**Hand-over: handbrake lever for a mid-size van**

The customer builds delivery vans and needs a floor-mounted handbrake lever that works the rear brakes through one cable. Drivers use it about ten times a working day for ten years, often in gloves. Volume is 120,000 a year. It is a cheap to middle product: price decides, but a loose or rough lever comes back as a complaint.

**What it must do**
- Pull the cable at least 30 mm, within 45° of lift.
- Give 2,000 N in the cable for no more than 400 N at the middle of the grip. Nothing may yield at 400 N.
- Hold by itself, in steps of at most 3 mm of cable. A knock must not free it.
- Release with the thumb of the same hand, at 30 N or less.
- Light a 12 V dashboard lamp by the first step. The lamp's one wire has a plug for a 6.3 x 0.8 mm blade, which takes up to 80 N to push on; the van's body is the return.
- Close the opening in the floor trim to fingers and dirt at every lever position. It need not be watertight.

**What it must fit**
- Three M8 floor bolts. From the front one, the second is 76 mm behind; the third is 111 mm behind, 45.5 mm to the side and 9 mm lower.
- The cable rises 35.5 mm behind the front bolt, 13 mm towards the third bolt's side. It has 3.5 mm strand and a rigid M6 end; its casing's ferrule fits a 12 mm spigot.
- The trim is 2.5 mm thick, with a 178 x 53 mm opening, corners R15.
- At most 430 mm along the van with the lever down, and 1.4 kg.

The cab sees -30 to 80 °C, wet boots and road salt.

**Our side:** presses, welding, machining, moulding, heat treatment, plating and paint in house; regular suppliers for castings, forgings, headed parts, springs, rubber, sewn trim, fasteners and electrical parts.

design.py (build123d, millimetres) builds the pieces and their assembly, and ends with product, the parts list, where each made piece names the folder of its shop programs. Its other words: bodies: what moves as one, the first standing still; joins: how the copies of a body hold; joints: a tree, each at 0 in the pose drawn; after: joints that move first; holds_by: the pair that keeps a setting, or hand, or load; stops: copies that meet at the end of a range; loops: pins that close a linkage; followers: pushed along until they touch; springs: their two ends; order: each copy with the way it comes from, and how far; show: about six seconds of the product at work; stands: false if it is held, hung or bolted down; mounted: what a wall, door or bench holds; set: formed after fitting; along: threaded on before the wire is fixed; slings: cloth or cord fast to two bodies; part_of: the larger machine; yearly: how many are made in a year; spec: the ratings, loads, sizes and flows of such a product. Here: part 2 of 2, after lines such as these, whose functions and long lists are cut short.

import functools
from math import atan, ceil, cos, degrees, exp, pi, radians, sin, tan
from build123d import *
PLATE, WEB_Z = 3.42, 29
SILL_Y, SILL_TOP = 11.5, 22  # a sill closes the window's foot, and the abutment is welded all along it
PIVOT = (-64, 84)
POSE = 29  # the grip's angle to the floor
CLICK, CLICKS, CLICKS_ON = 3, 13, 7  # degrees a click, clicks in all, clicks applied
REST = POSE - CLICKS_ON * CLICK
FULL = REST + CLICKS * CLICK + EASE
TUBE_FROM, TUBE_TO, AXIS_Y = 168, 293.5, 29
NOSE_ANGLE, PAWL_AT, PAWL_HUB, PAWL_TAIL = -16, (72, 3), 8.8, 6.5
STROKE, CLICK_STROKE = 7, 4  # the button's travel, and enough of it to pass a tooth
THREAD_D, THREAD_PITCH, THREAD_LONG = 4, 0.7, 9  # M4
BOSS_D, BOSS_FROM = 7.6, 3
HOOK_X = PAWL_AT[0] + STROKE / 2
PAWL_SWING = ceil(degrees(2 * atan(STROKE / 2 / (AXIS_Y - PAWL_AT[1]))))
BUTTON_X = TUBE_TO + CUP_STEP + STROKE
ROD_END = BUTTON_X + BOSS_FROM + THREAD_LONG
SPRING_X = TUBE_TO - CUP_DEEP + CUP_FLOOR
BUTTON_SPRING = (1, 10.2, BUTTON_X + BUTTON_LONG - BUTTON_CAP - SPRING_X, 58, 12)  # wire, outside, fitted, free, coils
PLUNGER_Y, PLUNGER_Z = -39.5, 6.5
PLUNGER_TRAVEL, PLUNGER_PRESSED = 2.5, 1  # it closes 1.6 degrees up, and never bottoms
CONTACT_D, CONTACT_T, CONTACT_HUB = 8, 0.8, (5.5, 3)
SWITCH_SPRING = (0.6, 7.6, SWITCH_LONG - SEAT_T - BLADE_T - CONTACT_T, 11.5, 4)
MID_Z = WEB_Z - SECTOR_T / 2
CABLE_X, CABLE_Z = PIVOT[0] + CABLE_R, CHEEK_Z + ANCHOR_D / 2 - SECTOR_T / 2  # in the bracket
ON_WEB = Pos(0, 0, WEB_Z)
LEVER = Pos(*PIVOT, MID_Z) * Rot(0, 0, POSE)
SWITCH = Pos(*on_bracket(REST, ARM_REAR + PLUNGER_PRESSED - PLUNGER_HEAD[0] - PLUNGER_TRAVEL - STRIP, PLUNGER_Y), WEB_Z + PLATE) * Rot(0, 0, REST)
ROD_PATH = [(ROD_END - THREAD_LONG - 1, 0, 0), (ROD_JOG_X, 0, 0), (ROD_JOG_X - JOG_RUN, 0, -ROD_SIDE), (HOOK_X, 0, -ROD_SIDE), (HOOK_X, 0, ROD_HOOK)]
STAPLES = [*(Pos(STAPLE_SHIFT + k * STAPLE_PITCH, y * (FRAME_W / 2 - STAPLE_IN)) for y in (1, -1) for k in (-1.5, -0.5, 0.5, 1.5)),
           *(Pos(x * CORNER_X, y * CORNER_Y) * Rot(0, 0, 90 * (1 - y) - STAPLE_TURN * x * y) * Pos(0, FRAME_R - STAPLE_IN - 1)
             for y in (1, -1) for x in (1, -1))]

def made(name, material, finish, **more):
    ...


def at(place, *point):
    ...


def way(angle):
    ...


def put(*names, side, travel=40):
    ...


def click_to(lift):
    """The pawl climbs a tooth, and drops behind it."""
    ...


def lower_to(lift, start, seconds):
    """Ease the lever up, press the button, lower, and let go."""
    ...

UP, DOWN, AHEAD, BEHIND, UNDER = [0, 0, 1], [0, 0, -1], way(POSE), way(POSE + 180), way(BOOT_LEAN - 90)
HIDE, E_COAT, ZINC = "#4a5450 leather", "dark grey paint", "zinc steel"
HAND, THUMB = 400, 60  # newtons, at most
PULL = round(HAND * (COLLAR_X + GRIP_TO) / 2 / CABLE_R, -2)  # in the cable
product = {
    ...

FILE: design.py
    "pieces": {
        **made("Bracket", "structural steel S500MC", ZINC),
        **made("Abutment", "structural steel S500MC", ZINC),
        **made("Guide tube", "acetal (POM)", "#232b2a plastic"),
        **made("Sector", "alloy steel 42CrMo4", "blackened steel"),
        **made("Pawl", "alloy steel 42CrMo4", "blackened steel"),
        **made("Pivot hub", "cold-heading steel C10C", ZINC),
        **made("Pawl spacer", "acetal (POM)", "white plastic"),
        **made("Buffer", "rubber EPDM", "black rubber"),
        **made("Lever arm", "structural steel S355", E_COAT),
        **made("Grip tube", "structural steel S355", E_COAT),
        **made("Cable track", "structural steel S355", E_COAT),
        **made("Cable anchor", "structural steel S355", E_COAT),
        **made("Pivot pin", "bolt steel 23MnB4", ZINC, set=True),
        **made("Pawl pin", "bolt steel 23MnB4", ZINC, set=True),
        **made("Release rod", "cold-heading steel C10C", ZINC,
               threads=[{"male": True, "d": THREAD_D, "pitch": THREAD_PITCH, "from": [ROD_END, 0, 0], "to": list(ROD_PATH[0])}]),
        **made("Rod guide", "acetal (POM)", "black plastic"),
        **made("Button spring", "spring steel", "steel"),
        **made("Button", "acetal (POM)", "#4a5450 plastic",
               threads=[{"male": False, "d": THREAD_D, "pitch": THREAD_PITCH, "from": [0, 0, BOSS_FROM], "to": [0, 0, BOSS_FROM + THREAD_LONG + 1]}]),
        **made("Grip", "TPE", "#505a55 plastic"),
        **made("Switch frame", "steel DC01", ZINC),
        **made("Switch body", "PA6", "#e2dfc0 plastic", set=True),
        **made("Terminal", "brass C260", "brass"),
        **made("Switch spring", "stainless steel 304", "stainless steel"),
        **made("Contact", "brass C260", "brass"),
        **made("Plunger", "acetal (POM)", "#e2dfc0 plastic", set=True),
        **made("Boot frame", "PP", "#3c4646 plastic"),
        **made("Near boot panel", "leather", HIDE),
        **made("Far boot panel", "leather", HIDE),
        **made("Boot collar", "leather", HIDE),
        "Rivet": {"bought": "solid flat head rivet 6 x 18, JIS B 1213, as set", "material": ZINC, "finish": ZINC, "grams": 6, "set": True},
        "Pivot bush": {"bought": "flanged composite bush 10 x 12 x 9, flange 18", "material": "mild steel strip with sintered bronze and PTFE lining",
                       "finish": "tin-plated steel", "grams": 3.4},
        "Screw": {"bought": "ISO7045 M3x5"},
        "Spring lock washer": {"bought": "spring lock washer M3, DIN 127 B, 3.1 x 6.2 x 0.8", "material": ZINC, "finish": ZINC, "grams": 0.114},
        "Staple": {"bought": "clinched wire staple, crown 11.4 x leg 6", "material": ZINC, "finish": ZINC, "grams": 0.076},
    },
    "bodies": {
        "frame": ["Bracket-1"],
        "lever": ["Lever arm-1", "Grip tube-1", "Cable track-1", "Cable anchor-1", "Pivot pin-1", "Pawl pin-1",
                  "Pawl spacer-1", "Pawl spacer-2", "Rod guide-1", "Button spring-1", "Grip-1",
                  "Boot collar-1", "Near boot panel-1", "Far boot panel-1"],
        "pawl": ["Pawl-1"],
        "release": ["Button-1", "Release rod-1"],
        "plunger": ["Plunger-1", "Contact-1"],
    },
    "joins": [
        # MAG welds
        *([piece, "Bracket-1", "weld"] for piece in ("Abutment-1", "Pivot hub-1")),
        *([piece, "Lever arm-1", "weld"] for piece in ("Grip tube-1", "Cable track-1", "Cable anchor-1")),
        *([f"Pivot bush-{k}", "Pivot hub-1", "press"] for k in (1, 2)),
        ["Pivot pin-1", "Lever arm-1", "stake"], ["Pawl pin-1", "Lever arm-1", "stake"],
        *([f"Rivet-{k}", plate, "stake"] for k in (1, 2) for plate in ("Sector-1", "Bracket-1")),
        ["Guide tube-1", "Abutment-1", "snap"], ["Buffer-1", "Bracket-1", "snap"],
        ["Grip-1", "Grip tube-1", "press"], ["Grip-1", "Grip tube-1", "snap"], ["Grip-1", "Rod guide-1", "press"],
        ["Switch body-1", "Switch frame-1", "stake"], ["Switch body-1", "Terminal-1", "stake"],
        ["Boot collar-1", "Grip-1", "press"],  # stretched over it
        ["Near boot panel-1", "Far boot panel-1", "sew"], ["Near boot panel-1", "Boot collar-1", "sew"], ["Far boot panel-1", "Boot collar-1", "sew"],
    ],
    "joints": [
        {"name": "lift", "type": "hinge", "on": "frame", "moves": "lever", "at": [*PIVOT, MID_Z], "axis": UP, "range": [REST - POSE, FULL - POSE],
         "after": {"button": STROKE}, "holds_by": ["Pawl-1", "Sector-1"]},  # only lowering needs the button
        {"name": "button", "type": "slide", "on": "lever", "moves": "release", "at": at(LEVER, BUTTON_X, AXIS_Y), "axis": BEHIND,
         "range": [0, STROKE], "after": {"lift": REST - POSE}},  # at a click it works once the lever is eased up
        {"name": "pawl", "type": "hinge", "on": "lever", "moves": "pawl", "at": at(LEVER, *PAWL_AT), "axis": UP, "range": [0, PAWL_SWING]},
        {"name": "switch", "type": "slide", "on": "frame", "moves": "plunger", "at": at(SWITCH, 0, 0, PLUNGER_Z), "axis": way(REST + 180),
         "range": [0, PLUNGER_TRAVEL]},
    ],
    # The rod's hook lies in a round eye, and the rod sways a little to follow it
    "loops": [{"between": ["pawl", "release"], "type": "slot", "at": at(LEVER, HOOK_X, AXIS_Y), "axis": UP,
               "along": list(Vector(at(LEVER, HOOK_X, AXIS_Y)) - Vector(at(LEVER, *PAWL_AT)))}],
    "followers": [{"joint": "switch", "between": ["Plunger-1", "Lever arm-1"], "toward": -1}],
    "stops": [
        {"joint": "lift", "at": REST - POSE, "between": ["Lever arm-1", "Buffer-1"]},  # a degree further down, the sector bears the hand
        {"joint": "lift", "at": FULL - POSE, "between": ["Lever arm-1", "Sector-1"]},
        {"joint": "button", "at": STROKE, "between": ["Button-1", "Rod guide-1"]},
        {"joint": "switch", "at": 0, "between": ["Contact-1", "Switch frame-1"]},
        {"joint": "switch", "at": PLUNGER_TRAVEL, "between": ["Plunger-1", "Switch frame-1"]},
    ],
    "springs": [
        {"copy": "Button spring-1", "from": ["lever", at(LEVER, SPRING_X, AXIS_Y)],
         "to": ["release", at(LEVER, SPRING_X + BUTTON_SPRING[2], AXIS_Y)]},
        {"copy": "Switch spring-1", "from": ["frame", at(SWITCH, -CONTACT_T - SWITCH_SPRING[2], 0, PLUNGER_Z)],
         "to": ["plunger", at(SWITCH, -CONTACT_T, 0, PLUNGER_Z)]},
    ],
    "slings": [["Near boot panel-1", "frame", "lever"], ["Far boot panel-1", "frame", "lever"]],

    "order": [
        {"put": ["Bracket-1"]},
        put("Abutment-1", "Pivot hub-1", side=UP),
        put("Sector-1", side=DOWN),
        put("Rivet-1", "Rivet-2", side=UP),
        put("Pivot bush-1", "Buffer-1", side=UP),
        put("Pivot bush-2", side=DOWN),
        {"group": "lever", "steps": [
            {"put": ["Lever arm-1"]},
            put("Grip tube-1", side=AHEAD),
            put("Cable track-1", "Cable anchor-1", side=UP),
            {"group": "release", "steps": [{"put": ["Release rod-1"]}, put("Pawl-1", side=UP)]},
            put("@release", side=BEHIND, travel=340),
            put("Pawl spacer-1", "Pawl spacer-2", side=way(POSE - 90)),
            put("Pawl pin-1", side=DOWN),
            put("Rod guide-1", side=AHEAD, travel=50),
            put("Button spring-1", side=AHEAD, travel=50),
            put("Button-1", side=AHEAD),  # screwed on, and the keyed guide turns with it until the grip clamps the guide
            put("Grip-1", side=AHEAD, travel=130)]},
        put("@lever", side=way(POSE + 15), travel=120),
        put("Pivot pin-1", side=DOWN),
        {"group": "switch", "steps": [
            {"put": ["Switch frame-1"]},
            {"group": "terminal", "steps": [{"put": ["Switch body-1"]}, put("Terminal-1", side=way(REST))]},
            {"put": ["@terminal"], "path": [list(Vector(way(REST)) * 4), [0, 0, 20]]},
            {"group": "contact", "steps": [{"put": ["Contact-1"]}, put("Switch spring-1", side=way(REST + 180))]},
            put("@contact", side=UP),
            put("Plunger-1", side=way(REST))]},
        put("@switch", side=UP),
        put("Spring lock washer-1", side=UP),
        put("Screw-1", side=UP),
        put("Guide tube-1", side=[0, -1, 0]),
        {"group": "boot", "steps": [
            {"put": ["Near boot panel-1"]},
            put("Far boot panel-1", side=DOWN),
            put("Boot collar-1", side=AHEAD),
            put("Boot frame-1", side=UNDER),
            put(*(f"Staple-{k + 1}" for k in range(len(STAPLES))), side=UNDER)]},  # driven straight, then clinched
        {"put": ["@boot"], "path": [[0, 75, -3], [300, 210, 0]]},  # its frame is held a little to the far side, to pass the pins' heads
    ],
    "spec": {"volts": 12,
             "loads": [{"joint": "lift", "newtons": HAND}, {"joint": "button", "newtons": THUMB},
                       {"on": "Cable anchor-1", "newtons": PULL, "way": way(POSE - 90)},
                       {"on": "Abutment-1", "newtons": PULL, "way": [0, 1, 0], "at": at(ON_WEB, CABLE_X, SILL_Y - PLATE, CABLE_Z)}]},
    "show": [*lower_to(REST - POSE, start=0, seconds=1.2), *(step for k in range(1 - CLICKS_ON, 4) for step in click_to(k * CLICK)),
             *lower_to(0, start=3 * CLICK, seconds=0.6)],
}
